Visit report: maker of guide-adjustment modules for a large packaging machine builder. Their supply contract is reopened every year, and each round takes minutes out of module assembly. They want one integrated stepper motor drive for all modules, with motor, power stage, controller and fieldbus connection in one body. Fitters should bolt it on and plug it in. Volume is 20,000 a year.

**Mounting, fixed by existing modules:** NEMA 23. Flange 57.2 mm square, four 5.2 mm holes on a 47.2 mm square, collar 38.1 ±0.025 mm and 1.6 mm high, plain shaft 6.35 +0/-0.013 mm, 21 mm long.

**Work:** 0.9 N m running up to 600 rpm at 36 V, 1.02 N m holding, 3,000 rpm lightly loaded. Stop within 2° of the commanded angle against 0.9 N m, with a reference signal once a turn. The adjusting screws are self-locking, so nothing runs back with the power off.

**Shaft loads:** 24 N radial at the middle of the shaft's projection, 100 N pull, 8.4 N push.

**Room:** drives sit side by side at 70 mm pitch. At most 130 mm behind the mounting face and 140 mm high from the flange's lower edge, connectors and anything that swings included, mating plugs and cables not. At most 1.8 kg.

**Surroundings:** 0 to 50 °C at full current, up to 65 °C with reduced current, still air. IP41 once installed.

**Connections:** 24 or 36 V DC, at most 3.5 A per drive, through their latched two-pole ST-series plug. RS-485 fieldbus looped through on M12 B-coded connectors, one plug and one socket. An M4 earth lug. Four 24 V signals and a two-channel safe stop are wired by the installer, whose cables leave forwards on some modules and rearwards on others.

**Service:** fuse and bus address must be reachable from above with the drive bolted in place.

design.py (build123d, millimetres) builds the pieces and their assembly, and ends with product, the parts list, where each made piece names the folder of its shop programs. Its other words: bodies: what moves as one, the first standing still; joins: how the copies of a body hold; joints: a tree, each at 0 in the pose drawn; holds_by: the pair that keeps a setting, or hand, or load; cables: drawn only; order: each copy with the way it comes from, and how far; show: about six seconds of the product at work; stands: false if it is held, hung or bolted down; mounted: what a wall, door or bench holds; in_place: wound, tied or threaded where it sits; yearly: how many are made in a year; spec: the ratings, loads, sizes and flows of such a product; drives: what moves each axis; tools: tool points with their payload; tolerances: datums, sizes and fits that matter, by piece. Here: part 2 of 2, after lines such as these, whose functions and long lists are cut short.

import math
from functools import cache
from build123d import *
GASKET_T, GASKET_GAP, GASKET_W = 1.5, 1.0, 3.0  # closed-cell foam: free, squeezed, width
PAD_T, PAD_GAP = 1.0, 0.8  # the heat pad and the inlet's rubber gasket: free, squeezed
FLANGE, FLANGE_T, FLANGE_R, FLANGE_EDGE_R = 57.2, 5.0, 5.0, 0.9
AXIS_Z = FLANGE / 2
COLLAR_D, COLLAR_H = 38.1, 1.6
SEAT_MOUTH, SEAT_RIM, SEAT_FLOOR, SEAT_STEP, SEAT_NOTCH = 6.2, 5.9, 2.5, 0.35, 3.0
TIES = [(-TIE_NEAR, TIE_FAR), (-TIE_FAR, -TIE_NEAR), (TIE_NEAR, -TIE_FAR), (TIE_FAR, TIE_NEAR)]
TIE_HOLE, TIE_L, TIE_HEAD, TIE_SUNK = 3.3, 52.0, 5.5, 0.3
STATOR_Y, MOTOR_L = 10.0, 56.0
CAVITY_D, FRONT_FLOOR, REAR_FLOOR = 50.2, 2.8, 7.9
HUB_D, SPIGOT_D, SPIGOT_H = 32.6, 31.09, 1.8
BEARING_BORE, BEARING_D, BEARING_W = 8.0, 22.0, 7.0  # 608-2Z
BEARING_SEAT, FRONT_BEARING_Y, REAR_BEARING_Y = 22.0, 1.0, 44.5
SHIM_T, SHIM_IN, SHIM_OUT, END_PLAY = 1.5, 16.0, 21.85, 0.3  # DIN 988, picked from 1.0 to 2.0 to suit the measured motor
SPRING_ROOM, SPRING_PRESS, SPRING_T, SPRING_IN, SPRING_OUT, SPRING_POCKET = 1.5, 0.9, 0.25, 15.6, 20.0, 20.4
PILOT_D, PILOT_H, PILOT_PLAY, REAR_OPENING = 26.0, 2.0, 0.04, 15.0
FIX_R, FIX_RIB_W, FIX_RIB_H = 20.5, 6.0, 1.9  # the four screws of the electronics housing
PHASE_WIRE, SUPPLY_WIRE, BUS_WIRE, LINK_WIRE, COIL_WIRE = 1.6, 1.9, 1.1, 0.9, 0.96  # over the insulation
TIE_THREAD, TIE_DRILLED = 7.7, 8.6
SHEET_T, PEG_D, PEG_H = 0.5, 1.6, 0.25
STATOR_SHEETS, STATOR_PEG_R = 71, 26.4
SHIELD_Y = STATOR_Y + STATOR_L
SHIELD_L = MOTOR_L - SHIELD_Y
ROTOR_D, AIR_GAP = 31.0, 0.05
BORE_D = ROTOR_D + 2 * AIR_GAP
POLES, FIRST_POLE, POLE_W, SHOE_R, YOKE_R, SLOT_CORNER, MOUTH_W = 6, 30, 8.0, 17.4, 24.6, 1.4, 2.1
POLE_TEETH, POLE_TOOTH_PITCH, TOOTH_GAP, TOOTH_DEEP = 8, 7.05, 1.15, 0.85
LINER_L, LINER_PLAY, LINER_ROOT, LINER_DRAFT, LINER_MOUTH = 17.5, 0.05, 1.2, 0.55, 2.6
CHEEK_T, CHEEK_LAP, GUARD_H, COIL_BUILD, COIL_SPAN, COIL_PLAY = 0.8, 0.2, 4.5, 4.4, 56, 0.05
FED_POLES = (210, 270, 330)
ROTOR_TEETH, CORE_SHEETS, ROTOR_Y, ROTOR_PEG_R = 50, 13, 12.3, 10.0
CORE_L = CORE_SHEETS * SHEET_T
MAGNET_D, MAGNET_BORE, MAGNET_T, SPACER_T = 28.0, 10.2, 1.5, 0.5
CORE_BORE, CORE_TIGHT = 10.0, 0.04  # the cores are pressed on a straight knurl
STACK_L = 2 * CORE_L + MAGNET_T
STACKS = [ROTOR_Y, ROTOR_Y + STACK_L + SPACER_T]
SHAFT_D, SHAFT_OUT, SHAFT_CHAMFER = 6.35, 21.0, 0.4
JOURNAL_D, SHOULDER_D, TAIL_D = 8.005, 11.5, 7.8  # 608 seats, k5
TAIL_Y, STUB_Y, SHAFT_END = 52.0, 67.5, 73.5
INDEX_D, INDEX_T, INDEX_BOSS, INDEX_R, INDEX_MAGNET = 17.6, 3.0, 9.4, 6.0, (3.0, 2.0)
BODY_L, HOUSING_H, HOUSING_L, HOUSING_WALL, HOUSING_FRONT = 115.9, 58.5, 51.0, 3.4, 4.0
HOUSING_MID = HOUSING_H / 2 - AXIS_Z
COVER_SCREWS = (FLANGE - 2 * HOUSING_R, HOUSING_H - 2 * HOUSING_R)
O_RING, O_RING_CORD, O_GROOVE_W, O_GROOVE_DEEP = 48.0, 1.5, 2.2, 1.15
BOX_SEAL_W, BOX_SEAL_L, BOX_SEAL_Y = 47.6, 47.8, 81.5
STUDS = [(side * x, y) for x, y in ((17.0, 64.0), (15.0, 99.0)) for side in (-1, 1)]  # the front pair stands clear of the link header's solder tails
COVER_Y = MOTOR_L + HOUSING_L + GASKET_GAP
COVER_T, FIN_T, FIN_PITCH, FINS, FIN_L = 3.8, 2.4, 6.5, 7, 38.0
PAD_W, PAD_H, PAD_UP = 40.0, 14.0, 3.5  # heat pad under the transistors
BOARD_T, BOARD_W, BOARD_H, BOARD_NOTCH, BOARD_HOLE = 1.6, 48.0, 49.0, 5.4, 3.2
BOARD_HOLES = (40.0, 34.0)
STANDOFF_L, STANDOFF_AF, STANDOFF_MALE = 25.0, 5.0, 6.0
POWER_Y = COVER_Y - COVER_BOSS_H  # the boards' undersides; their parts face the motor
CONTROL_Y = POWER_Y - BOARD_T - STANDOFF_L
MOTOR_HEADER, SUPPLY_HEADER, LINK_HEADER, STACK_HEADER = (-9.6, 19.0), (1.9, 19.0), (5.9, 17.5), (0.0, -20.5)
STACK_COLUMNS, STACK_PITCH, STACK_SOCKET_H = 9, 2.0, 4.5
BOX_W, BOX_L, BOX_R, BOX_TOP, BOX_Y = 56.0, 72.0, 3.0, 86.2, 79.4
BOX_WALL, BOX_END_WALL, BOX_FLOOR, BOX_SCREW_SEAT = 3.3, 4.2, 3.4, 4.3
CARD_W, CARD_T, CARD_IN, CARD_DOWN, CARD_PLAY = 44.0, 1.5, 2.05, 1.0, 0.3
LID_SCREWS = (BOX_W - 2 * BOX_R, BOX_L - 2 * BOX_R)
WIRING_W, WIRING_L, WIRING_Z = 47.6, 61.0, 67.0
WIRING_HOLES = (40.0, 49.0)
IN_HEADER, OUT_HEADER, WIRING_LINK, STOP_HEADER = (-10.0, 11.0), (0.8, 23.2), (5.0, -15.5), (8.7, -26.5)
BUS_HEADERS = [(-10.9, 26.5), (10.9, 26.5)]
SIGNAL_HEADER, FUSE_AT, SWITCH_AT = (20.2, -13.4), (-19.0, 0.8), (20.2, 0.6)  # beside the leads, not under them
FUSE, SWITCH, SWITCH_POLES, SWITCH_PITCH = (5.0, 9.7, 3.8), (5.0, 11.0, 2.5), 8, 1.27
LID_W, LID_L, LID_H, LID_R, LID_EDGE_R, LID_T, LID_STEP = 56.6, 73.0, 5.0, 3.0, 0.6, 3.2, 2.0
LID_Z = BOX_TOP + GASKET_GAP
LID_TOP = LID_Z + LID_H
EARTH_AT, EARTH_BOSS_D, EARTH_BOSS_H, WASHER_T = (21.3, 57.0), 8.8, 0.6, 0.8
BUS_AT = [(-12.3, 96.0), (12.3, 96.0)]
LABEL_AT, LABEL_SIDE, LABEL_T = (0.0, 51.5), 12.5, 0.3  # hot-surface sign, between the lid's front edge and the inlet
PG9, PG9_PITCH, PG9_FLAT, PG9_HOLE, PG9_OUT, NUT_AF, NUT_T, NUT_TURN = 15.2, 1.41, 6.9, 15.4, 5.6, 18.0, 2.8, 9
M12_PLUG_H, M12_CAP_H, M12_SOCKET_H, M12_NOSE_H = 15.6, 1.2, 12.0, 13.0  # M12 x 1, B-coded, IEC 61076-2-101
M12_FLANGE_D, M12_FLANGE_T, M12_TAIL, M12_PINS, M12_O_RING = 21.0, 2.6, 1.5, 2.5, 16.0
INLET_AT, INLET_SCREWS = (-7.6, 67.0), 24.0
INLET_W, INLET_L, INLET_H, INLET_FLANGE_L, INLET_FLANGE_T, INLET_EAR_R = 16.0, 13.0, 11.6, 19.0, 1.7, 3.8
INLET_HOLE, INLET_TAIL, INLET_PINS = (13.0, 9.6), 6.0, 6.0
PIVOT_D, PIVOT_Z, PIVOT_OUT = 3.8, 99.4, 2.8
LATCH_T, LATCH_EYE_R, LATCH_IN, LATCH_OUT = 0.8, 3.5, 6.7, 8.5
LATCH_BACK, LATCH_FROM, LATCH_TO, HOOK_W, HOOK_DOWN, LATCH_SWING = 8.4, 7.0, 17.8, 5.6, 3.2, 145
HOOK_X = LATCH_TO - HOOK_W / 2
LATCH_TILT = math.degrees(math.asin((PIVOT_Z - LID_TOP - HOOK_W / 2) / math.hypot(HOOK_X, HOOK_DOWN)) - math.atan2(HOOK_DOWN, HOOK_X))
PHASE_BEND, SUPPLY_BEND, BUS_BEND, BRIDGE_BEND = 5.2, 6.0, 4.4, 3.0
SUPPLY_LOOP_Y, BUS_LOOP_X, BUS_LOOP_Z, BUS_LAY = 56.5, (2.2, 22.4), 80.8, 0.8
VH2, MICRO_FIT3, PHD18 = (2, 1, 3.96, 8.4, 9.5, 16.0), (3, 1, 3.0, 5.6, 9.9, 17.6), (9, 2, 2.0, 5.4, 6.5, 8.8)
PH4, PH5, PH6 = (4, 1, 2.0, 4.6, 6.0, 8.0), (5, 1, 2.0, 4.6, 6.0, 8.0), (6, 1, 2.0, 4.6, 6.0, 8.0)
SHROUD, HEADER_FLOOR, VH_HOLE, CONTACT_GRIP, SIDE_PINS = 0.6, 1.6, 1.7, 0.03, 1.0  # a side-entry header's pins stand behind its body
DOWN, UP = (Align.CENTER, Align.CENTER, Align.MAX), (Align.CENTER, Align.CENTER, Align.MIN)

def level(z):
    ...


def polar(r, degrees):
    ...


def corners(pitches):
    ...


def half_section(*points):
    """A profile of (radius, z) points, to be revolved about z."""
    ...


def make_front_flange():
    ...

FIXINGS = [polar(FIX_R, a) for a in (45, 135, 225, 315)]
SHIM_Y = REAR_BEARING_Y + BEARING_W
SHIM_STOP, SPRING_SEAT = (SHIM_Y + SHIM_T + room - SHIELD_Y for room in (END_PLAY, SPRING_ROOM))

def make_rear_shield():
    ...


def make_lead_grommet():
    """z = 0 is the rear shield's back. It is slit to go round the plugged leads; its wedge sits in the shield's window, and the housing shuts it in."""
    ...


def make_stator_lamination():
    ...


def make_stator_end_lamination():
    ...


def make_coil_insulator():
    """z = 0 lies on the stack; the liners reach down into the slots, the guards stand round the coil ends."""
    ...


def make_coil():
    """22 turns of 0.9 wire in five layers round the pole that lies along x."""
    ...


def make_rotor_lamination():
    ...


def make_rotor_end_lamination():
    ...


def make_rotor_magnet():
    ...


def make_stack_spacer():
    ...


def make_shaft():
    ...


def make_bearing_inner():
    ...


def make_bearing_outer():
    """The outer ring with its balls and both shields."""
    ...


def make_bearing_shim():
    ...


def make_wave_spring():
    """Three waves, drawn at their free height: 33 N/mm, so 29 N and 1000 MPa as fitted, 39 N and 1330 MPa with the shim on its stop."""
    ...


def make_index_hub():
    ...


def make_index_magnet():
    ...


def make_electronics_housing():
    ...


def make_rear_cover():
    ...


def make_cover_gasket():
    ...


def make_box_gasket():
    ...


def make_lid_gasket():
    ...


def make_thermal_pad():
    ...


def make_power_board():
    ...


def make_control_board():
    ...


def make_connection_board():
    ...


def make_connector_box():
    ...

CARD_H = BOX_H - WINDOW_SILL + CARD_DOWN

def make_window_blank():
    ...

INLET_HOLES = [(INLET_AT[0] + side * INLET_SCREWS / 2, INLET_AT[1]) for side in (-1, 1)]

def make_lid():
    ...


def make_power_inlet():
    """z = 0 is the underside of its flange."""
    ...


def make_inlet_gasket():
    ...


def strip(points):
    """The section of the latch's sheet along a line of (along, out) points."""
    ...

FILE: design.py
def make_latch():
    """A stirrup of sheet about the y axis: two joggled arms, a back with a thumb tab, two sprung hooks."""
    bend, root, rise = 1.6, 3.8, 42
    with BuildPart() as arm:
        with BuildSketch(Plane.XZ):
            with BuildLine():
                Polyline(polar(LATCH_EYE_R, rise + 90), (1.2, 4.9), (LATCH_FROM - 1, LATCH_BACK - bend + 0.4), (LATCH_FROM, LATCH_BACK - bend + 0.4), (LATCH_FROM, LATCH_BACK - bend),
                         (LATCH_TO, LATCH_BACK - bend), (LATCH_TO, root), (LATCH_TO - HOOK_W, root))
                ThreePointArc((LATCH_TO - HOOK_W, root), (11.4, 4.3), (10.2, 4.2))
                ThreePointArc((10.2, 4.2), (7.3, 2.7), (4.7, 0.5))
                Polyline((4.7, 0.5), polar(LATCH_EYE_R, rise - 90), polar(LATCH_EYE_R, rise + 90))
            make_face()
            Circle(LATCH_EYE_R)
        extrude(amount=-2 * LATCH_OUT)
        across = Plane((0, 0, 0), x_dir=(polar(1, rise)[0], 0, polar(1, rise)[1]), z_dir=(polar(1, rise + 90)[0], 0, polar(1, rise + 90)[1]))
        extrude(across * strip([(-5, LATCH_IN), (2.8, LATCH_IN), (4.2, LATCH_OUT), (25, LATCH_OUT)]), LATCH_TO, both=True, mode=Mode.INTERSECT)
        with Locations((0, LATCH_IN + LATCH_T, 0)):
            Cylinder(PIVOT_D / 2 + 0.6, 2 * LATCH_T, rotation=(90, 0, 0))
        Cylinder(PIVOT_D / 2 + 0.05, 4 * LATCH_OUT, rotation=(90, 0, 0), mode=Mode.SUBTRACT)
    with BuildPart() as hook:
        with BuildSketch(Plane.XZ):
            with Locations((HOOK_X, 0)):
                SlotCenterToCenter(2 * HOOK_DOWN, HOOK_W, rotation=90)
                with Locations((0, root / 2)):
                    Rectangle(HOOK_W, root)
        extrude(amount=-2 * LATCH_OUT)
        extrude(Plane.ZY * strip([(-7, LATCH_OUT + 1.1), (-3.8, LATCH_OUT - 0.3), (1.2, LATCH_OUT + 1.1), (root, LATCH_OUT)]), LATCH_TO + 1, both=True, mode=Mode.INTERSECT)
    with BuildPart() as latch:
        with BuildSketch(Plane.YZ.offset(LATCH_FROM)):
            with Locations((0, LATCH_BACK - 2 * bend)):
                RectangleRounded(2 * (LATCH_OUT + LATCH_T), 4 * bend, bend)
                RectangleRounded(2 * LATCH_OUT, 4 * bend - 2 * LATCH_T, bend - LATCH_T, mode=Mode.SUBTRACT)
            split(bisect_by=Plane.XZ.offset(bend - LATCH_BACK), keep=Keep.BOTTOM)
        extrude(amount=LATCH_TO - LATCH_FROM)
        for side in (arm.part, hook.part):
            add(side)
            add(mirror(side, Plane.XZ, mode=Mode.PRIVATE))
        with BuildSketch(Plane.XZ):
            tip = polar(5.2, rise + LATCH_TILT)
            add(strip([(LATCH_TO - 0.2, LATCH_BACK - LATCH_T), (LATCH_TO + 0.4, LATCH_BACK - LATCH_T), (LATCH_TO + 0.4 + tip[0], LATCH_BACK - LATCH_T + tip[1])]))
        extrude(amount=LATCH_OUT - 2, both=True)
    return latch.part


def ridges(major, pitch, start, count):
    """The flanks of a thread that stands in the open."""
    return [point for k in range(count) for point in ((major / 2 - 0.5 * pitch, start + k * pitch), (major / 2, start + (k + 0.5) * pitch))]


def bus_shell(nose):
    """A rear-mounted Pg9 panel shell; z = 0 is the top of the lid, nose the profile above the panel thread."""
    under, groove = -LID_T, (M12_O_RING + O_RING_CORD) / 2
    with BuildPart() as shell:
        revolve(half_section((4.5, under - M12_FLANGE_T), (M12_FLANGE_D / 2, under - M12_FLANGE_T), (M12_FLANGE_D / 2, under), (groove + 1, under),
                             (groove + 1, under - O_GROOVE_DEEP), (groove - 1, under - O_GROOVE_DEEP), (groove - 1, under), (PG9 / 2, under), (PG9 / 2, NUT_T),
                             *ridges(PG9 - 0.3, PG9_PITCH, NUT_T + 0.2, 2), (6.5, PG9_OUT), *nose), Axis.Z)
        with Locations((0, PG9_FLAT, under)):
            Box(PG9, 2, LID_T + PG9_OUT, align=(Align.CENTER, Align.MIN, Align.MIN), mode=Mode.SUBTRACT)
    return shell.part


def make_bus_plug():
    return bus_shell([(5.4, PG9_OUT), *ridges(12, 1, M12_PLUG_H - 9, 9), (5.4, M12_PLUG_H), (4.5, M12_PLUG_H)])


def make_bus_socket():
    return bus_shell([(6.5, M12_SOCKET_H), (6.0, M12_SOCKET_H), (5.5, M12_SOCKET_H - 0.6), (5.5, NUT_T), (4.5, NUT_T)])


M12_BOTTOM, M12_INSERT_R = -LID_T - M12_FLANGE_T - M12_TAIL, 4.5 + CONTACT_GRIP / 2
M12_CONTACTS = [polar(M12_PINS, a) for a in (225, 135, 45, 315)]  # the plug's contacts 3, 2, 1 and 4; the socket's are their mirror image about the key


def make_bus_plug_insert():
    top = M12_PLUG_H + M12_CAP_H
    with BuildPart() as insert:
        revolve(half_section((0, M12_BOTTOM), (M12_INSERT_R, M12_BOTTOM), (M12_INSERT_R, M12_PLUG_H), (5.1, M12_PLUG_H), (5.1, top - 0.2), (4.9, top), (4.1, top), (4.1, top - 10), (0, top - 10)), Axis.Z)
        with Locations((0, 0, top - 10)):
            with Locations((0, 0), *M12_CONTACTS):
                Cylinder(0.5, 7, align=UP)
            with Locations((0, 4.0)):
                Box(1.4, 0.8, 9, align=UP)
    return insert.part


def make_bus_socket_insert():
    with BuildPart() as insert:
        revolve(half_section((0, M12_BOTTOM), (M12_INSERT_R, M12_BOTTOM), (M12_INSERT_R, NUT_T), (4.0, NUT_T), (4.0, M12_NOSE_H - 0.3), (3.7, M12_NOSE_H), (0, M12_NOSE_H)), Axis.Z)
        with Locations((0, 0, M12_NOSE_H)):
            with Locations((0, 0), *M12_CONTACTS):
                Hole(0.6, 7)
            with Locations((0, 4.0)):
                Box(1.6, 1.2, 9, align=DOWN, mode=Mode.SUBTRACT)
    return insert.part


def make_bus_nut():
    with BuildPart() as nut:
        with BuildSketch():
            RegularPolygon(NUT_AF / 2, 6, major_radius=False)
        extrude(amount=NUT_T)
        revolve(half_section((PG9 / 2, 0), (NUT_AF / 2 + 1.2, 0), (NUT_AF / 2 + 1.2, NUT_T - 0.3), (NUT_AF / 2 + 0.3, NUT_T), (PG9 / 2, NUT_T)), Axis.Z, mode=Mode.INTERSECT)
    return nut.part


def make_o_ring(bore):
    with BuildPart() as ring:
        Torus((bore + O_RING_CORD) / 2, O_RING_CORD / 2)
    return ring.part


def make_pan_screw(d, length):
    """ISO 7045."""
    head_d, head_h = {3: (5.6, 2.4), 4: (8.0, 3.1)}[d]
    with BuildPart() as screw:
        with BuildSketch(Plane.XZ):
            with BuildLine():
                Polyline((0.29 * head_d, head_h), (0, head_h), (0, -length), (0.38 * d, -length), (d / 2, 0.12 * d - length), (d / 2, 0), (head_d / 2, 0), (head_d / 2, 0.45 * head_h))
                ThreePointArc((head_d / 2, 0.45 * head_h), (0.43 * head_d, 0.8 * head_h), (0.29 * head_d, head_h))
            make_face()
        revolve(axis=Axis.Z)
        for turn in (0, 90):
            with BuildSketch(Plane.XZ.rotated((0, 0, turn))):
                Polygon((-0.52 * d, head_h), (-0.15 * d, 0.3 * head_h), (0.15 * d, 0.3 * head_h), (0.52 * d, head_h), align=None)
            extrude(amount=0.11 * d, both=True, mode=Mode.SUBTRACT)
    return screw.part


def make_motor_screw():
    """ISO 14581 M3, countersunk, six-lobe T10; z = 0 is the top of the head."""
    with BuildPart() as screw:
        rim = SEAT_STEP + (SEAT_RIM - TIE_HEAD) / 2 - TIE_SUNK
        revolve(half_section((0, 0), (TIE_HEAD / 2, 0), (TIE_HEAD / 2, -rim), (1.5, 1.5 - TIE_HEAD / 2 - rim), (1.5, 0.35 - TIE_L), (1.15, -TIE_L), (0, -TIE_L)), Axis.Z)
        with BuildSketch():
            Circle(1.4)
            with PolarLocations(1.55, 6):
                Circle(0.55, mode=Mode.SUBTRACT)
        extrude(amount=-1.0, mode=Mode.SUBTRACT)
    return screw.part


def make_toothed_washer():
    """DIN 6797 A, M4, its twisted teeth pressed down."""
    with BuildPart() as washer:
        with BuildSketch():
            Circle(4.0)
            Circle(2.15, mode=Mode.SUBTRACT)
            with PolarLocations(4.0, 9):
                Rectangle(1.8, 1.1, mode=Mode.SUBTRACT)
        extrude(amount=WASHER_T)
    return washer.part


def make_hot_surface_label():
    """A triangle that stands upright for a fitter behind the drive."""
    with BuildPart() as label:
        with BuildSketch() as outline:
            Polygon(*[polar(LABEL_SIDE / math.sqrt(3), a) for a in (30, 150, 270)], align=None)
            fillet(outline.vertices(), 0.8)
        extrude(amount=LABEL_T)
    return label.part


def make_fuse():
    """The fuse in its holder; it pulls out upwards."""
    width, length, height = FUSE
    with BuildPart() as fuse:
        Box(width, length, height / 2, align=UP)
        Box(width - 2, length - 3, height, align=UP)
    return fuse.part


def make_address_switch():
    """Eight slides in a row along y."""
    width, length, height = SWITCH
    with BuildPart() as switch:
        Box(width, length, height, align=UP)
        with Locations((0, 0, height)):
            with GridLocations(0, SWITCH_PITCH, 1, SWITCH_POLES):
                Box(2.2, 0.8, 0.6, align=DOWN, mode=Mode.SUBTRACT)
        with Locations((-0.7, 0, height + 0.3)):
            with GridLocations(0, SWITCH_PITCH, 1, SWITCH_POLES):
                Box(0.8, 0.8, 0.9, align=DOWN)
    return switch.part


def make_standoff():
    with BuildPart() as standoff:
        with BuildSketch():
            RegularPolygon(STANDOFF_AF / 2, 6, major_radius=False)
        extrude(amount=STANDOFF_L)
        Cylinder(1.5, STANDOFF_MALE, align=DOWN)
        with Locations((0, 0, STANDOFF_L)):
            Hole(1.5, STANDOFF_MALE + 1)
    return standoff.part


def contacts(kind):
    columns, rows, pitch = kind[:3]
    return [((c - (columns - 1) / 2) * pitch, (r - (rows - 1) / 2) * pitch) for r in range(rows) for c in range(columns)]


def plug_outline(kind):
    """The plug's section, with its key."""
    columns, _, pitch, width = kind[:4]
    with BuildSketch() as outline:
        Rectangle((columns - 1) * pitch + 3.9 - 2 * SHROUD, width - 2 * SHROUD)
        with Locations((0, width / 2 - SHROUD / 2)):
            Rectangle(pitch, SHROUD)
    return outline.sketch


def make_header(kind):
    columns, _, pitch, width, height, _ = kind
    with BuildPart() as header:
        Box((columns - 1) * pitch + 3.9, width, height, align=UP)
        extrude(level(HEADER_FLOOR) * plug_outline(kind), height, mode=Mode.SUBTRACT)
        with Locations(*[(x, y, HEADER_FLOOR) for x, y in contacts(kind)]):
            Cylinder(pitch / 7, height - 2 * HEADER_FLOOR, align=UP)
    return header.part


def make_plug(kind):
    columns, _, pitch, width, height, mated = kind
    with BuildPart() as plug:
        extrude(level(HEADER_FLOOR) * plug_outline(kind), mated - HEADER_FLOOR)
        with Locations((0, 0, mated)):
            Box((columns - 1) * pitch + 3.9, width - 2 * SHROUD, 1, align=DOWN)
        with Locations(*[(x, y, HEADER_FLOOR) for x, y in contacts(kind)]):
            Cylinder(pitch / 7 - CONTACT_GRIP / 2, height - 2 * HEADER_FLOOR + 0.5, align=UP, mode=Mode.SUBTRACT)
    return plug.part


def make_stacking_header():
    with BuildPart() as header:
        with Locations((0, 0, 0), (0, 0, STANDOFF_L - STACK_SOCKET_H - 2.5)):
            Box(STACK_COLUMNS * STACK_PITCH, 2 * STACK_PITCH, 2, align=UP)
        with GridLocations(STACK_PITCH, STACK_PITCH, STACK_COLUMNS, 2):
            Cylinder(0.25, STANDOFF_L - 1.2, align=UP)
    return header.part


def make_stacking_socket():
    with BuildPart() as socket:
        Box(STACK_COLUMNS * STACK_PITCH + 0.4, 2 * STACK_PITCH, STACK_SOCKET_H, align=UP)
        with Locations((0, 0, 0.6)):
            with GridLocations(STACK_PITCH, STACK_PITCH, STACK_COLUMNS, 2):
                Cylinder(0.25 - CONTACT_GRIP / 2, STACK_SOCKET_H, align=UP, mode=Mode.SUBTRACT)
    return socket.part


# ---------------------------------------------------------------- places


def on_axis(y):
    """On the shaft's axis at y, the piece's z toward the rear and its y up."""
    return Location(Plane((0, y, AXIS_Z), x_dir=(-1, 0, 0), z_dir=(0, 1, 0)))


def in_housing(y):
    """In the middle of the housing at y, the piece's z toward the motor and its y up."""
    return Location((0, y, HOUSING_H / 2), (90, 0, 0))


def lying(kind, at):
    """A side-entry header that opens toward -y of its board."""
    return Pos(at[0], at[1], kind[3] / 2) * Rot(90, 0, 0)


TURNED_OVER = Rot(0, 180, 0)
POWER_TOP, CONTROL_TOP = in_housing(POWER_Y - BOARD_T), in_housing(CONTROL_Y - BOARD_T)
WIRING_TOP = Pos(0, BOX_Y, WIRING_Z + BOARD_T)
MOTOR_PLACE, SUPPLY_PLACE = POWER_TOP * Pos(*MOTOR_HEADER), POWER_TOP * Pos(*SUPPLY_HEADER)
LINK_PLACE = CONTROL_TOP * Pos(*LINK_HEADER) * Rot(0, 0, 180) * lying(PHD18, (0, 0))
IN_PLACE, OUT_PLACE = WIRING_TOP * lying(VH2, IN_HEADER), WIRING_TOP * lying(VH2, OUT_HEADER)
WIRING_LINK_PLACE, STOP_PLACE = WIRING_TOP * Pos(*WIRING_LINK), WIRING_TOP * Pos(*STOP_HEADER)
BUS_TURNS = (0, 180)
BUS_PLACES = [WIRING_TOP * Pos(*at) * Rot(0, 0, turn) for at, turn in zip(BUS_HEADERS, BUS_TURNS)]
INLET_PLACE = Pos(*INLET_AT, LID_TOP + PAD_GAP)
SQUEEZE, PAD_SQUEEZE = (GASKET_T - GASKET_GAP) / 2, (PAD_T - PAD_GAP) / 2


# north, south, spacer, south, north: the south cores stand half a tooth on
CORE_PLACES = [on_axis(stack + k * (CORE_L + MAGNET_T)) * Rot(0, 0, (k != n) * 180 / ROTOR_TEETH) for n, stack in enumerate(STACKS) for k in (0, 1)]


if __name__ == "__main__":
    stator_sheet, rotor_sheet, rotor_end_sheet = make_stator_lamination(), make_rotor_lamination(), make_rotor_end_lamination()
    insulator, coil, magnet = make_coil_insulator(), make_coil(), make_rotor_magnet()
    inner_ring, outer_ring, motor_screw, standoff, blank = make_bearing_inner(), make_bearing_outer(), make_motor_screw(), make_standoff(), make_window_blank()
    m3x6, m3x8, m3x10 = (make_pan_screw(3, length) for length in (6, 8, 10))
    bus_nut, bus_o_ring = make_bus_nut(), make_o_ring(M12_O_RING)
    vh2_header, vh2_plug, link_header, link_plug, bus_header, bus_plug = (make(kind) for kind in (VH2, PHD18, PH4) for make in (make_header, make_plug))
    assembly = Compound(children=[
        on_axis(0) * make_front_flange(),  # Front flange-1
        *[on_axis(STATOR_Y + k * SHEET_T) * stator_sheet for k in range(STATOR_SHEETS - 1)],  # Stator lamination
        on_axis(SHIELD_Y - SHEET_T) * make_stator_end_lamination(),  # Stator end lamination-1
        on_axis(STATOR_Y) * TURNED_OVER * insulator,  # Coil insulator-1
        on_axis(SHIELD_Y) * insulator,  # Coil insulator-2
        *[on_axis(STATOR_Y) * Rot(0, 0, FIRST_POLE + k * 360 / POLES) * coil for k in range(POLES)],  # Stator coil
        on_axis(0) * make_shaft(),  # Shaft-1
        *[place * Pos(0, 0, k * SHEET_T) * rotor_sheet for place in CORE_PLACES for k in range(CORE_SHEETS - 1)],  # Rotor lamination
        *[place * Pos(0, 0, CORE_L - SHEET_T) * rotor_end_sheet for place in CORE_PLACES],  # Rotor end lamination
        on_axis(STACKS[0] + CORE_L) * magnet,  # Rotor magnet-1
        on_axis(STACKS[1] + CORE_L + MAGNET_T) * TURNED_OVER * magnet,  # Rotor magnet-2
        on_axis(STACKS[0] + STACK_L) * make_stack_spacer(),  # Stack spacer-1
        *[on_axis(y) * inner_ring for y in (FRONT_BEARING_Y, REAR_BEARING_Y)],  # Bearing inner ring
        *[on_axis(y) * outer_ring for y in (FRONT_BEARING_Y, REAR_BEARING_Y)],  # Bearing outer ring
        on_axis(SHIM_Y) * make_bearing_shim(),  # Bearing shim-1
        on_axis(SHIM_Y + SHIM_T - SPRING_PRESS / 2) * make_wave_spring(),  # Wave spring-1
        on_axis(SHIELD_Y) * make_rear_shield(),  # Rear shield-1
        *[on_axis(TIE_SUNK) * Pos(*at) * TURNED_OVER * motor_screw for at in TIES],  # Motor screw
        on_axis(MOTOR_L) * make_lead_grommet(),  # Lead grommet-1
        on_axis(STUB_Y) * make_index_hub(),  # Index hub-1
        on_axis(SHAFT_END - INDEX_MAGNET[1]) * Pos(0, INDEX_R) * make_index_magnet(),  # Index magnet-1
        on_axis(MOTOR_L + O_GROOVE_DEEP / 2) * make_o_ring(O_RING),  # Housing O-ring-1
        on_axis(MOTOR_L) * make_electronics_housing(),  # Electronics housing-1
        *[on_axis(MOTOR_L + HOUSING_FRONT) * Pos(*at) * m3x8 for at in FIXINGS],  # Housing screw
        in_housing(COVER_Y) * make_rear_cover(),  # Rear cover-1
        in_housing(COVER_Y + SQUEEZE) * make_cover_gasket(),  # Cover gasket-1
        *[in_housing(COVER_Y + COVER_T) * Pos(*at) * TURNED_OVER * m3x10 for at in corners(COVER_SCREWS)],  # Cover screw
        in_housing(POWER_Y + PAD_GAP + PAD_SQUEEZE) * Pos(0, PAD_UP) * make_thermal_pad(),  # Thermal pad-1
        in_housing(POWER_Y) * make_power_board(),  # Power board-1
        *[POWER_TOP * Pos(*at) * standoff for at in corners(BOARD_HOLES)],  # Standoff
        in_housing(CONTROL_Y) * make_control_board(),  # Control board-1
        *[CONTROL_TOP * Pos(*at) * m3x6 for at in corners(BOARD_HOLES)],  # Board screw
        POWER_TOP * Pos(*STACK_HEADER) * make_stacking_header(),  # Stacking header-1
        in_housing(CONTROL_Y) * Pos(*STACK_HEADER) * TURNED_OVER * make_stacking_socket(),  # Stacking socket-1
        MOTOR_PLACE * make_header(MICRO_FIT3),  # Motor header-1
        MOTOR_PLACE * make_plug(MICRO_FIT3),  # Motor plug-1
        SUPPLY_PLACE * vh2_header,  # Supply header-1
        *[place * vh2_header for place in (IN_PLACE, OUT_PLACE)],  # Supply side header
        *[place * vh2_plug for place in (SUPPLY_PLACE, IN_PLACE, OUT_PLACE)],  # Supply plug
        LINK_PLACE * link_header,  # Link side header-1
        WIRING_LINK_PLACE * link_header,  # Link header-1
        *[place * link_plug for place in (LINK_PLACE, WIRING_LINK_PLACE)],  # Link plug
        *[place * bus_header for place in BUS_PLACES],  # Bus header
        *[place * bus_plug for place in BUS_PLACES],  # Bus lead plug
        STOP_PLACE * make_header(PH5),  # Stop header-1
        STOP_PLACE * make_plug(PH5),  # Stop bridge plug-1
        WIRING_TOP * Pos(*SIGNAL_HEADER) * Rot(0, 0, 90) * make_header(PH6),  # Signal header-1
        WIRING_TOP * Pos(*FUSE_AT) * make_fuse(),  # Fuse-1
        WIRING_TOP * Pos(*SWITCH_AT) * make_address_switch(),  # Address switch-1
        Pos(0, BOX_SEAL_Y, HOUSING_H - GASKET_GAP - SQUEEZE) * make_box_gasket(),  # Box gasket-1
        Pos(0, BOX_Y, HOUSING_H) * make_connector_box(),  # Connector box-1
        *[Pos(*at, HOUSING_H + BOX_SCREW_SEAT) * m3x8 for at in STUDS],  # Box screw
        Pos(0, BOX_Y, WIRING_Z) * make_connection_board(),  # Connection board-1
        *[WIRING_TOP * Pos(*at) * m3x6 for at in corners(WIRING_HOLES)],  # Board screw
        *[Pos(0, BOX_Y + side * (BOX_L / 2 - CARD_IN) + CARD_T / 2, BOX_TOP - CARD_H / 2) * Rot(90, 0, 0) * blank for side in (-1, 1)],  # Window blank
        Pos(0, BOX_Y, BOX_TOP - SQUEEZE) * make_lid_gasket(),  # Lid gasket-1
        Pos(0, BOX_Y, LID_Z) * make_lid(),  # Lid-1
        *[Pos(x, BOX_Y + y, LID_TOP - LID_STEP) * m3x10 for x, y in corners(LID_SCREWS)],  # Lid screw
        Pos(*INLET_AT, LID_TOP - PAD_SQUEEZE) * make_inlet_gasket(),  # Inlet gasket-1
        INLET_PLACE * make_power_inlet(),  # Power inlet-1
        Pos(*INLET_AT, PIVOT_Z) * Rot(0, LATCH_TILT, 0) * make_latch(),  # Latch-1
        *[Pos(*at, LID_TOP + PAD_GAP + INLET_FLANGE_T) * m3x6 for at in INLET_HOLES],  # Inlet screw
        Pos(*BUS_AT[0], LID_TOP) * make_bus_plug(),  # Bus input connector-1
        Pos(*BUS_AT[0], LID_TOP) * make_bus_plug_insert(),  # Bus input insert-1
        Pos(*BUS_AT[1], LID_TOP) * make_bus_socket(),  # Bus output connector-1
        Pos(*BUS_AT[1], LID_TOP) * make_bus_socket_insert(),  # Bus output insert-1
        *[Pos(*at, LID_TOP - LID_T - O_GROOVE_DEEP / 2) * bus_o_ring for at in BUS_AT],  # Bus O-ring
        *[Pos(*at, LID_TOP) * Rot(0, 0, NUT_TURN) * bus_nut for at in BUS_AT],  # Bus nut
        Pos(*EARTH_AT, LID_TOP + EARTH_BOSS_H) * make_toothed_washer(),  # Toothed washer-1
        Pos(*EARTH_AT, LID_TOP + EARTH_BOSS_H + WASHER_T) * make_pan_screw(4, 6),  # Earth screw-1
        Pos(*LABEL_AT, LID_TOP) * make_hot_surface_label(),  # Hot-surface label-1
    ])


# ---------------------------------------------------------------- product


def made(folder, material, finish, **more):
    return {"folder": folder, "material": material, "finish": finish, **more}


def bought(name, material, finish, grams, **more):
    return {"bought": name, "material": material, "finish": finish, "grams": grams, **more}


def thread(male, d, pitch, start, end):
    return {"male": male, "d": d, "pitch": pitch, "from": list(start), "to": list(end)}


def tapped(places, top, bottom, d=3, pitch=0.5):
    return [thread(False, d, pitch, (*at, top), (*at, bottom)) for at in places]


def copies(name, count, first=1):
    return [f"{name}-{k}" for k in range(first, first + count)]


def put(names, way, travel):
    return {"put": [names] if isinstance(names, str) else names, "from": list(way), "travel": travel}


def spot(place, x, y, z):
    return tuple((place * Pos(x, y, z)).position)


def wire(d, colour, *way):
    return {"d": d, "finish": f"{colour} plastic", "through": [["frame", list(at), list(heading)] for at, heading in way]}


REAR, FRONT, ABOVE, BELOW = (0, 1, 0), (0, -1, 0), (0, 0, 1), (0, 0, -1)
STATOR_PACK = [*copies("Stator lamination", STATOR_SHEETS - 1), "Stator end lamination-1"]
CORES = [[*copies("Rotor lamination", CORE_SHEETS - 1, k * (CORE_SHEETS - 1) + 1), f"Rotor end lamination-{k + 1}"] for k in range(len(CORE_PLACES))]
CORE_DISCS = ["Rotor magnet-1", "Stack spacer-1", "Rotor magnet-2"]
ROTOR_SHEETS = [name for core in CORES for name in core]
PLUGGED = [("Motor plug-1", "Motor header-1"), ("Supply plug-1", "Supply header-1"), ("Supply plug-2", "Supply side header-1"), ("Supply plug-3", "Supply side header-2"),
           ("Link plug-1", "Link side header-1"), ("Link plug-2", "Link header-1"), ("Bus lead plug-1", "Bus header-1"), ("Bus lead plug-2", "Bus header-2"),
           ("Stop bridge plug-1", "Stop header-1"), ("Stacking socket-1", "Stacking header-1")]
SOLDERED = {"Power board-1": ["Motor header-1", "Supply header-1", "Stacking header-1"], "Control board-1": ["Link side header-1", "Stacking socket-1"],
            "Connection board-1": ["Supply side header-1", "Supply side header-2", "Link header-1", "Bus header-1", "Bus header-2", "Stop header-1",
                                   "Signal header-1", "Fuse-1", "Address switch-1"]}
INLET, BUS_IN, BUS_OUT = "power inlet 2-pole 16 A 250 V, ST series, with safety latch", "M12 panel plug 5-pole B-coded 4 A, Pg9", "M12 panel socket 5-pole B-coded 4 A, Pg9"


def pack(name, sheets):
    """The die presses each sheet onto the one before, in its choke."""
    return {"group": name, "steps": [{"put": sheets[:1]}, *[put(sheet, REAR, 5) for sheet in sheets[1:]]]}


def round_shaft(along, y, turn):
    """A place and heading on the phase leads' way, which runs along from under the shaft up the right side and on over it; turn 0 heads to the rear, 90 along that way."""
    r = MOTOR_HEADER[1] + HOUSING_MID
    angle, (rear, on) = min(along / r, math.pi), polar(1, turn)
    beyond = along - r * angle
    return (r * math.sin(angle) - beyond, y, AXIS_Z - r * math.cos(angle)), (on * math.cos(angle), rear, on * math.sin(angle))


def phase_leads():
    """From the three lower coils through the grommet, in a half turn round the shaft and through the control board's notch to the motor plug.
    The half turn springs outward, clear of the index hub, and lets the electronics be drawn 40 to the rear."""
    leads, r, lay = [], PHASE_BEND, PHASE_WIRE + 0.1
    half_turn, coil_end, wall = math.pi * (MOTOR_HEADER[1] + HOUSING_MID), SHIELD_Y + CHEEK_T + COIL_BUILD, MOTOR_L + HOUSING_FRONT + 0.5
    for side, (x, y), colour in zip((1, 0, -1), contacts(MICRO_FIT3), ("brown", "blue", "black")):
        end, over, bend = spot(MOTOR_PLACE, x, y, MICRO_FIT3[5]), coil_end + PHASE_WIRE / 2, r + (1 - side) * lay
        start = [round_shaft(side * (lay + 2 * r), over - 0.8, -side * 75), round_shaft(side * (lay + r), over, -side * 90), round_shaft(side * lay, over + r, 0)] if side else [round_shaft(0, coil_end, 0)]
        out = [round_shaft(lay + r - bend * math.cos(math.radians(turn)), wall + bend * math.sin(math.radians(turn)), turn) for turn in (0, 45, 90)]
        round_about = [round_shaft(along, wall + bend, 90) for along in (half_turn / 3, 2 * half_turn / 3, half_turn, half_turn - end[0] - r)]
        leads.append(wire(PHASE_WIRE, colour, *start, *out, *round_about, round_shaft(half_turn - end[0], wall + bend + r, 0), (end, REAR)))
    return leads


def coil_links():
    """Over the front coil ends: each fed coil is in series with the one opposite, and those three meet in the star point."""
    links, ends = [], STATOR_Y - CHEEK_T - COIL_BUILD
    for k, (start, sweep) in enumerate([*[(a, 180) for a in FED_POLES], *[(a - 180, 60) for a in FED_POLES[:2]]]):
        r, angles = SHOE_R + LINER_ROOT + (k + 0.55) * (COIL_WIRE + 0.04), range(start, start + sweep + 1, 30)
        lifts = [0, *[0.3] * (len(angles) - 2), 0]
        links.append(wire(COIL_WIRE, "#b87333", *[(spot(on_axis(ends - COIL_WIRE / 2 - lift), *polar(r, a), 0), (polar(1, a)[1], 0, polar(1, a)[0])) for a, lift in zip(angles, lifts)]))
    return links

def supply_leads():
    """From the inlet, in a loop that lets the lid be lifted, to the connection board; and from there through the hatch to the power board."""
    leads = []
    for (x, y), side, colour in zip(contacts(VH2), (-1, 1), ("red", "blue")):
        tab, inlet_end, r = spot(INLET_PLACE, side * INLET_PINS / 2, 0, -INLET_TAIL), spot(IN_PLACE, x, y, VH2[5]), SUPPLY_BEND
        z = tab[2] - r - (side > 0) * (SUPPLY_WIRE + 0.3)
        leads.append(wire(SUPPLY_WIRE, colour, (tab, BELOW), ((tab[0], tab[1] - tab[2] + z, z), FRONT), ((tab[0], SUPPLY_LOOP_Y, z), FRONT), ((tab[0] - r, SUPPLY_LOOP_Y - r, z), (-1, 0, 0)),
                          ((tab[0] - 2 * r, SUPPLY_LOOP_Y, z), REAR), (inlet_end, REAR)))
        low, high = spot(SUPPLY_PLACE, x, y, VH2[5]), spot(OUT_PLACE, x, y, VH2[5])
        rise, deep = high[1] - r, low[1] - high[1] + r
        leads.append(wire(SUPPLY_WIRE, colour, (low, FRONT), ((low[0], rise, low[2] + deep), ABOVE), ((high[0], rise, high[2] - r), ABOVE), (high, REAR)))
    return leads


def bus_leads():
    """Each connector's four leads lie two on two in a loop, so that the lid can be lifted and their plug pulled.
    The socket's leads mirror the plug's, as its contacts do, so that like contacts meet through a straight cable: 3 ground, 2 A, 1 +5 V, 4 B."""
    leads, r = [], BUS_BEND
    for (cx, cy), place in zip(BUS_AT, BUS_PLACES):
        side, front, rear = math.copysign(1, cx), cy - 2 * r, place.position.Y
        (near, far), inward, outward = BUS_LOOP_X, (-side, 0, 0), (side, 0, 0)
        loop = [(near + r, cy, inward), (near, cy - r, FRONT), (near + r, front, outward), (far - r, front, outward), (far, front + r, REAR), (far, rear - r, REAR), (far - r, rear, inward)]
        for (px, py), (x, y), colour in zip(M12_CONTACTS, contacts(PH4), ("blue", "green", "brown", "red")):
            out, z = math.copysign(BUS_LAY, py), BUS_LOOP_Z + math.copysign(BUS_LAY, px)
            way = [((side * (a + out * heading[1]), b - side * out * heading[0], z), heading) for a, b, heading in loop]
            start, end = (cx - side * px, cy + py, LID_TOP + M12_BOTTOM), spot(place, x, y, PH4[5])
            leads.append(wire(BUS_WIRE, colour, (start, BELOW), *way, ((end[0] + side * (r - BUS_LAY), rear + out, z), inward), (end, BELOW)))
    return leads


def link_leads():
    """Eighteen wires up through the hatch and the connection board's slot, then over and down into its link plug."""
    leads = []
    for x, y in contacts(PHD18):
        low, high = spot(LINK_PLACE, -x, -y, PHD18[5]), spot(WIRING_LINK_PLACE, x, y, PHD18[5])
        r = (low[1] - high[1]) / 2
        leads.append(wire(LINK_WIRE, "grey", (low, ABOVE), ((high[0], low[1], high[2]), ABOVE), ((high[0] + y / 2, low[1] - r, high[2] + r), FRONT), (high, BELOW)))
    return leads


def stop_bridge():
    """Two loops on the bridge plug take 24 V from its fifth contact to the first and the third."""
    first, _, third, _, fifth = (Vector(spot(STOP_PLACE, x, y, PH5[5])) for x, y in contacts(PH5))
    r, wide = BRIDGE_BEND, (fifth.X - first.X) / 2
    swell = Vector(r - PH5[2], 0, 1.5 * r)
    return [wire(LINK_WIRE, "yellow", (fifth, ABOVE), (third + Vector(0, wide / 2, 2.8 * r), (-1, 0, 0)), (first, BELOW)),
            wire(LINK_WIRE, "yellow", (fifth, ABOVE), (fifth + swell, ABOVE), ((third + fifth) / 2 + Vector(0, 0, 2.5 * r), (-1, 0, 0)), (third + Vector(-swell.X, 0, swell.Z), BELOW), (third, BELOW))]


product = {
    "name": "Integrated stepper motor drive, 57 mm flange",
    "yearly": 20000,
    "pieces": {
        "Front flange": made("front_flange", "aluminium A380", "aluminium", inside="black paint"),  # black all over but for the faces turned after painting
        "Rear shield": made("rear_shield", "aluminium A380", "black paint", threads=tapped(TIES, 0, TIE_THREAD) + tapped(FIXINGS, REAR_FLOOR - FIX_RIB_H, SHIELD_L)),
        "Stator lamination": made("stator_lamination", "electrical steel M400-50A", "black paint"),  # only the pack's outside is painted
        "Stator end lamination": made("stator_end_lamination", "electrical steel M400-50A", "black paint"),
        "Coil insulator": made("coil_insulator", "PA6-GF30", "#e6e0c8 plastic"),
        "Stator coil": bought("enamelled copper wire 0.9 class F, coil of 22 turns, three-phase hybrid stepper motor winding 5.8 A", "copper", "copper", 13.6),
        "Shaft": made("shaft", "stainless steel 303", "stainless steel"),
        "Rotor lamination": made("rotor_lamination", "electrical steel M400-50A", "steel"),
        "Rotor end lamination": made("rotor_end_lamination", "electrical steel M400-50A", "steel"),
        "Rotor magnet": bought("NdFeB ring magnet N42SH 28 x 10.2 x 1.5, axial, supplied unmagnetised", "NdFeB", "nickel", 6),
        "Stack spacer": made("stack_spacer", "aluminium 5052-H32", "aluminium"),
        "Bearing inner ring": {"bought": "BEARING 608"},
        "Bearing outer ring": {"bought": "BEARING 608"},
        "Bearing shim": bought("shim ring DIN 988 16 x 22, 1.0 to 2.0 thick in steps of 0.1", "steel", "steel", 2.0),
        "Wave spring": bought("wave spring washer 20 x 15.6 x 0.25, 3 waves, 2.4 high, 29 N at 1.5", "spring steel", "blackened steel", 0.3, flexible=True),
        "Motor screw": bought("six-lobe countersunk screw ISO 14581 M3x52, thread lock", "steel", "zinc steel", 2.9, threads=[thread(True, 3, 0.5, (0, 0, 18 - TIE_L), (0, 0, -TIE_L))]),
        "Lead grommet": made("lead_grommet", "silicone", "black rubber"),
        "Index hub": made("index_hub", "PBT-GF30", "black plastic"),
        "Index magnet": bought("NdFeB disc magnet N35SH 3 x 2, axial, 150 C", "NdFeB", "nickel", 0.1),
        "Housing O-ring": {"bought": "ORING 48x1.5"},
        "Electronics housing": made("electronics_housing", "aluminium A380", "black paint"),
        "Housing screw": {"bought": "ISO7045 M3x8"},  # these, the box and board screws and the standoffs have a locking patch
        "Rear cover": made("rear_cover", "aluminium A380", "black paint"),
        "Cover gasket": made("cover_gasket", "foam", "black rubber"),  # closed-cell EPDM, as are the box's and the lid's
        "Cover screw": {"bought": "ISO7045 M3x10"},
        "Thermal pad": made("thermal_pad", "silicone", "#7f9fc0 plastic"),  # ceramic-filled and insulating, one side self-adhesive
        "Power board": made("power_board", "FR4", "green"),
        "Standoff": bought("hexagon standoff M3 x 25, male-female, 5 across flats", "brass", "brass", 4,
                           threads=[thread(True, 3, 0.5, (0, 0, 0), (0, 0, -STANDOFF_MALE)), thread(False, 3, 0.5, (0, 0, STANDOFF_L), (0, 0, STANDOFF_L - STANDOFF_MALE - 1))]),
        "Control board": made("control_board", "FR4", "green"),
        "Board screw": {"bought": "ISO7045 M3x6"},
        "Stacking header": bought("board stacking pin header 2 x 9, pitch 2, 25 high, 3 A", "PBT", "black plastic", 1.5),
        "Stacking socket": bought("socket strip 2 x 9, pitch 2, 3 A", "PBT", "black plastic", 0.8),
        "Motor header": bought("Molex Micro-Fit 3.0 header 3-pole 8.5 A 105 C, top entry", "LCP", "black plastic", 0.9),
        "Motor plug": bought("Molex Micro-Fit 3.0 plug 3-pole 8.5 A 105 C", "PA66", "black plastic", 1.0),
        "Supply header": bought("JST VH header 2-pole 10 A, top entry", "PA66", "white plastic", 0.9),
        "Supply side header": bought("JST VH header 2-pole 10 A, side entry", "PA66", "white plastic", 1.0),
        "Supply plug": bought("JST VH plug 2-pole 10 A", "PA66", "white plastic", 1.2),
        "Link side header": bought("JST PHD header 18-pole 3 A, side entry", "PA66", "white plastic", 1.2),
        "Link header": bought("JST PHD header 18-pole 3 A, top entry", "PA66", "white plastic", 1.0),
        "Link plug": bought("JST PHD plug 18-pole 3 A", "PA66", "white plastic", 1.2),
        "Bus header": bought("JST PH header 4-pole 2 A, top entry", "PA66", "white plastic", 0.3),
        "Bus lead plug": bought("JST PH plug 4-pole 2 A", "PA66", "white plastic", 0.4),
        "Stop header": bought("JST PH header 5-pole 2 A, top entry", "PA66", "white plastic", 0.4),
        "Stop bridge plug": bought("JST PH plug 5-pole 2 A", "PA66", "white plastic", 0.5),  # it must come out before a stop circuit can be plugged in
        "Signal header": bought("JST PH header 6-pole 2 A, top entry", "PA66", "white plastic", 0.5),  # four signals, 24 V and ground
        "Fuse": bought("plug-in miniature fuse 10 A, with surface-mount holder", "LCP", "black plastic", 0.3),
        "Address switch": bought("DIP slide switch 8-pole, pitch 1.27, surface mount", "PBT", "red plastic", 0.3),
        "Box gasket": made("box_gasket", "foam", "black rubber"),
        "Connector box": made("connector_box", "zinc", "zinc"),
        "Box screw": {"bought": "ISO7045 M3x8"},
        "Connection board": made("connection_board", "FR4", "green"),
        "Window blank": made("window_blank", "card", "#9c977c card"),  # for transport; the installer puts sealed inserts in their place
        "Lid gasket": made("lid_gasket", "foam", "black rubber"),  # one side self-adhesive
        "Lid": made("lid", "zinc", "zinc"),
        "Lid screw": {"bought": "ISO7045 M3x10"},
        "Inlet gasket": bought("flat gasket for ST series inlets", "rubber NBR", "black rubber", 0.5),
        "Power inlet": bought(INLET, "PA6-GF30", "#7d7d78 plastic", 6),
        "Latch": bought(INLET, "stainless steel 304", "nickel", 3.5, flexible=True),
        "Inlet screw": {"bought": "ISO7045 M3x6"},
        "Bus input connector": bought(BUS_IN, "brass", "nickel", 15, threads=[thread(True, PG9, PG9_PITCH, (0, 0, -LID_T), (0, 0, PG9_OUT))]),
        "Bus input insert": bought(BUS_IN, "PA66", "black plastic", 2),
        "Bus output connector": bought(BUS_OUT, "brass", "nickel", 14, threads=[thread(True, PG9, PG9_PITCH, (0, 0, -LID_T), (0, 0, PG9_OUT))]),
        "Bus output insert": bought(BUS_OUT, "PA66", "black plastic", 2),
        "Bus O-ring": {"bought": "ORING 16x1.5"},
        "Bus nut": bought("lock nut Pg9, 18 across flats", "brass", "nickel", 2.3, threads=[thread(False, PG9, PG9_PITCH, (0, 0, 0), (0, 0, NUT_T))]),
        "Toothed washer": bought("toothed lock washer DIN 6797 A 4.3", "spring steel", "zinc steel", 0.2),
        "Earth screw": {"bought": "ISO7045 M4x6"},
        "Hot-surface label": bought("warning label hot surface ISO 7010-W017, triangle of side 12.5, printed aluminium, self-adhesive, 120 C", "aluminium 5052-H32", "yellow paint", 0.05),
    },
    "bodies": {"frame": ["Front flange-1"], "rotor": ["Shaft-1", *ROTOR_SHEETS, *CORE_DISCS, *copies("Bearing inner ring", 2), "Index hub-1", "Index magnet-1"], "latch": ["Latch-1"]},
    "joins": [
        *[[a, b, "crimp"] for sheets in (STATOR_PACK, *CORES) for a, b in zip(sheets, sheets[1:])],  # the die clinches the pegs in their pits
        *[[disc, sheet, "glue"] for disc, before, behind in zip(CORE_DISCS, CORES, CORES[1:]) for sheet in (before[-1], behind[0])],
        *[[name, "Shaft-1", "press"] for name in ROTOR_SHEETS],
        *[[name, "Shaft-1", "press"] for name in copies("Bearing inner ring", 2)],
        *[[name, "Coil insulator-1", "tie"] for name in copies("Stator coil", POLES)],  # wound over both insulators and varnished
        ["Thermal pad-1", "Rear cover-1", "glue"], ["Lid gasket-1", "Lid-1", "glue"], ["Hot-surface label-1", "Lid-1", "glue"],
        ["Bus input insert-1", "Bus input connector-1", "press"], ["Bus output insert-1", "Bus output connector-1", "press"],
        ["Index hub-1", "Shaft-1", "glue"], ["Index magnet-1", "Index hub-1", "glue"],
        *[[name, board, "solder"] for board, names in SOLDERED.items() for name in names],
        *[[plug, header, "press"] for plug, header in PLUGGED],  # sprung contacts, with a latch or detent on the wire plugs; all come apart by hand
    ],
    "joints": [
        {"name": "shaft", "type": "hinge", "on": "frame", "moves": "rotor", "at": [0, 0, AXIS_Z], "axis": [0, -1, 0]},
        {"name": "latch", "type": "hinge", "on": "frame", "moves": "latch", "at": [*INLET_AT, PIVOT_Z], "axis": [0, -1, 0], "range": [0, LATCH_SWING], "holds_by": "hand"},
    ],
    # all six coils and both magnets drive; the speed is that of full torque at 36 V, 600 rpm, and with less torque it runs to 3000 rpm
    "drives": [{"joint": "shaft", "by": ["Stator coil-1", "Rotor magnet-1"], "rated": 0.9, "peak": 1.02, "speed": 3600, "brake": False}],
    "tools": [{"on": "Shaft-1", "at": [0, -SHAFT_OUT / 2, AXIS_Z], "payload_kg": 2.45}],  # 24 N radial
    # Rails: 24 or 36 V (18 to 40), 3.5 A, from the power inlet by the red and blue leads through the connection board's 10 A fuse and polarity transistor to the power board,
    #   and through a 1 A fuse and the stacking header to the control board. Power board: 12 V 0.6 A for the gate drivers, 3.3 V 0.15 A for the current amplifiers.
    #   Control board: 24 V 0.2 A for the four signal lines (limited to 0.3 A; it follows a supply below 25 V; diodes keep outside voltages from feeding it), 5 V 0.6 A, 3.3 V 0.15 A for the logic.
    #   Connection board: 3.3 V 5 mA and an isolated 5 V 0.2 A, made from the 5 V, for the two sides of the fieldbus transceiver.
    #   Braking energy goes back to the supply; above 44 V the controller shuts the bridges off.
    # Motor: three half bridges (100 V transistors, two shunts) drive 5.8 A through the 8.5 A motor plug and the brown, blue and black leads. The winding is a star of
    #   0.13 ohm a phase, which loses 17 W hot at full current; the controller keeps full current at standstill up to 50 C, and trips on the bridges' thermistor.
    # Index: a Hall switch on the control board, over the magnet's path, goes straight to the controller. There is no brake and no fan.
    # Stop: two 24 V safe-torque-off inputs at the stop header reach the control board by the grey link; A cuts the gate supply, B the drivers' enable.
    #   The controller reads both back, and stays off after a stop or a mismatch until it is reset. The yellow bridge fills the header where no stop is wired.
    # Fieldbus: four leads from each M12 connector to the isolated transceiver on the connection board; its logic side goes by the link, as do the signal lines and
    #   the service port. A shift register sends the address switches' setting by the link too. The earth screw bonds the lid.
    "cables": [*phase_leads(), *coil_links(), *supply_leads(), *bus_leads(), *link_leads(), *stop_bridge()],
    "order": [
        # the stator pack is trimmed to its length within half a sheet, painted and honed; the phase leads come crimped and plugged, and are joined to the coils
        pack("stator pack", STATOR_PACK),
        {"group": "stator", "steps": [{"put": ["@stator pack"]}, put("Coil insulator-1", FRONT, 25), put("Coil insulator-2", REAR, 25), {"put": copies("Stator coil", POLES), "in_place": "wound"}]},
        # a toothed nest sets the cores' offset while they are bonded and the shaft is pressed in; the teeth are ground next, and the magnets charged in the closed motor
        *[pack(f"core {k + 1}", core) for k, core in enumerate(CORES)],
        {"group": "cores", "steps": [{"put": ["@core 1"]}, *[put(name, REAR, 10) for k, disc in enumerate(CORE_DISCS) for name in (disc, f"@core {k + 2}")]]},
        {"group": "rotor", "steps": [{"put": ["@cores"]}, put("Shaft-1", FRONT, 70),
                                     put(["Bearing inner ring-1", "Bearing outer ring-1"], FRONT, 35), put(["Bearing inner ring-2", "Bearing outer ring-2"], REAR, 35)]},
        # the shim is picked by the rear bearing's height over the stator; the motor plug is passed through the shield's window, and later through the housing's
        {"put": ["Front flange-1"]}, put("@stator", REAR, 15), put("@rotor", REAR, 80), put("Bearing shim-1", REAR, 30), put("Wave spring-1", REAR, 30), put("Rear shield-1", REAR, 35),
        put(copies("Motor screw", 4), FRONT, 55), put("Lead grommet-1", REAR, 10),
        {"group": "index", "steps": [{"put": ["Index hub-1"]}, put("Index magnet-1", REAR, 5)]}, put("@index", REAR, 10),
        {"group": "housing", "steps": [{"put": ["Electronics housing-1"]}, put("Housing O-ring-1", FRONT, 5)]}, put("@housing", REAR, 25),
        put(copies("Housing screw", 4), REAR, 60),
        {"group": "power", "steps": [{"put": ["Power board-1"]}, put(SOLDERED["Power board-1"], FRONT, 10)]},
        {"group": "control", "steps": [{"put": ["Control board-1"]}, put("Link side header-1", FRONT, 10), put("Stacking socket-1", REAR, 10)]},
        {"group": "electronics", "steps": [{"put": ["Rear cover-1"]}, put(["Cover gasket-1", "Thermal pad-1"], FRONT, 10), put("@power", FRONT, 10), put(copies("Standoff", 4), FRONT, 30),
                                           put("Supply plug-1", FRONT, 10), put("@control", FRONT, 10), put(copies("Board screw", 4), FRONT, 10),
                                           put("Motor plug-1", FRONT, 30)]},  # in the open, with the electronics held behind the housing
        put("@electronics", REAR, 45), put(copies("Cover screw", 4), REAR, 15), put("Link plug-1", ABOVE, 15),
        put("Box gasket-1", ABOVE, 5), put("Connector box-1", ABOVE, 10), put(copies("Box screw", 4), ABOVE, 35),
        {"group": "wiring", "steps": [{"put": ["Connection board-1"]}, put(SOLDERED["Connection board-1"], ABOVE, 10)]}, put("@wiring", ABOVE, 25),
        put(copies("Board screw", 4, 5), ABOVE, 25), put(["Link plug-2", "Stop bridge plug-1", *copies("Bus lead plug", 2)], ABOVE, 20),
        {"put": ["Supply plug-2", "Supply plug-3"], "path": [[0, -8.3, 0], [0, 0, 20]]}, put(copies("Window blank", 2), ABOVE, 30),
        # the latch is swung up while the inlet's screws go in; the lid's three plugs hang on its leads and are put in while it is held above the box
        {"group": "lid", "steps": [{"put": ["Lid-1"]}, put("Lid gasket-1", BELOW, 5), put("Inlet gasket-1", ABOVE, 5), put(["Power inlet-1", "Latch-1"], ABOVE, 15), put(copies("Inlet screw", 2), ABOVE, 15),
                                   put(copies("Bus O-ring", 2), BELOW, 10), put(["Bus input connector-1", "Bus input insert-1"], BELOW, 25),
                                   put(["Bus output connector-1", "Bus output insert-1"], BELOW, 25), put(copies("Bus nut", 2), ABOVE, 20),
                                   put("Toothed washer-1", ABOVE, 5), put("Earth screw-1", ABOVE, 10), put("Hot-surface label-1", ABOVE, 5)]},
        put("@lid", ABOVE, 15), put(copies("Lid screw", 4), ABOVE, 15),
    ],
    "show": [{"move": {"latch": 90}, "seconds": 1}, {"move": {"shaft": 90}, "seconds": 0.6}, {"move": {"shaft": -90}, "seconds": 0.8},
             {"move": {"shaft": 1080}, "seconds": 2.6, "steady": True}, {"move": {"shaft": 720, "latch": 0}, "seconds": 1}],
    # The 0.05 air gap loses at worst 0.011 at a spigot, 0.006 to the seat's position, 0.011 in the seat, 0.007 to warmth and 0.009 to the rotor's run-out, and keeps 0.006.
    # The laminations' limits hold for the honed stator pack and the ground rotor.
    "tolerances": {
        "Front flange": {"general": "ISO 2768-mK", "datums": [[0, AXIS_Z - 2, STATOR_Y], [SPIGOT_D / 2, 0, STATOR_Y + 0.7]],
                         "features": [{"at": [SPIGOT_D / 2, 0, STATOR_Y + 0.7], "size": [0, 0.016], "ra": 0.8},
                                      {"at": [0, 0, FRONT_BEARING_Y + 3], "d": BEARING_SEAT, "size": "H6", "position": 0.012, "ra": 0.8},
                                      {"at": [BEARING_SEAT / 2 - 1, 0, FRONT_BEARING_Y], "place": 0.05}, {"at": [HUB_D / 2 - 3, 0, STATOR_Y + SPIGOT_H], "place": 0.05},
                                      {"at": [COLLAR_D / 2, 0, -0.5], "size": [-0.025, 0.025], "position": 0.05}]},
        "Rear shield": {"general": "ISO 2768-mK", "datums": [[0, AXIS_Z - 2, 0], [SPIGOT_D / 2, 0, -0.7]],
                        "features": [{"at": [SPIGOT_D / 2, 0, -0.7], "size": [0, 0.016], "ra": 0.8},
                                     {"at": [0, 0, 3], "d": BEARING_SEAT, "size": "H6", "position": 0.012, "ra": 0.8},
                                     {"at": [(BEARING_SEAT + SPRING_POCKET) / 4, 0, SHIM_STOP], "place": 0.05}, {"at": [SPRING_OUT / 2 - 1, 0, SPRING_SEAT], "place": 0.05},
                                     {"at": [HUB_D / 2 - 3, 0, -SPIGOT_H], "place": 0.05}, {"at": [(PILOT_D - PILOT_PLAY) / 2, 0, SHIELD_L + 0.7], "size": "h8"}]},
        "Electronics housing": {"general": "ISO 2768-mK", "features": [{"at": [0, 0, HOUSING_FRONT / 2], "d": PILOT_D, "size": "H7"}]},
        # the output end is NEMA 23's 6.35 +0/-0.013; the journals come to 8 k5
        "Shaft": {"general": "ISO 2768-mK", "datums": [[SHOULDER_D / 2 - 0.7, 0, FRONT_BEARING_Y + BEARING_W], [JOURNAL_D / 2, 0, FRONT_BEARING_Y + BEARING_W / 2]],
                  "features": [{"at": [SHAFT_D / 2, 0, -SHAFT_OUT / 2], "size": [-0.013, 0], "position": 0.02, "ra": 0.8},
                               {"at": [JOURNAL_D / 2, 0, FRONT_BEARING_Y + BEARING_W / 2], "size": [-0.004, 0.002], "ra": 0.4},
                               {"at": [JOURNAL_D / 2, 0, REAR_BEARING_Y + BEARING_W / 2], "size": [-0.004, 0.002], "position": 0.008, "ra": 0.4},
                               {"at": [(CORE_BORE + CORE_TIGHT) / 2, 0, ROTOR_Y + STACK_L], "size": [0, 0.05]},
                               {"at": [SHOULDER_D / 2 - 0.3, 0, ROTOR_Y], "place": 0.05}, {"at": [JOURNAL_D / 2 + 0.3, 0, REAR_BEARING_Y], "place": 0.05}]},
        **dict.fromkeys(("Stator lamination", "Stator end lamination"),
                        {"general": "ISO 2768-mK", "features": [{"at": [*polar(BORE_D / 2, FIRST_POLE + POLE_TOOTH_PITCH / 2), SHEET_T / 2], "size": "H5"}]}),
        **dict.fromkeys(("Rotor lamination", "Rotor end lamination"),
                        {"general": "ISO 2768-mK", "features": [{"at": [*polar(ROTOR_D / 2, 180 / ROTOR_TEETH), SHEET_T / 2], "size": "h5", "position": 0.01}]}),
    },
    "stands": False, "mounted": ["Front flange-1"],
    # IP41 holds with sealed inserts in the windows and plugs on the connectors; the card blanks keep out only dust and fingers
    "spec": {"size": [FLANGE, BODY_L + SHAFT_OUT, None], "grams": 1600, "volts": 36, "watts": 126, "ip": 41, "ambient": 50, "celsius": [0, 65], "rpm": 3000,
             "mates": [["Front flange-1", "NEMA 23"]],
             "loads": [{"on": "Shaft-1", "newtons": 24, "way": list(BELOW), "at": [0, -SHAFT_OUT / 2, AXIS_Z]}, {"on": "Shaft-1", "newtons": 100, "way": list(FRONT)},
                       {"on": "Shaft-1", "newtons": 8.4, "way": list(REAR)},
                       {"joint": "shaft", "newton_metres": 1.02}]},
}
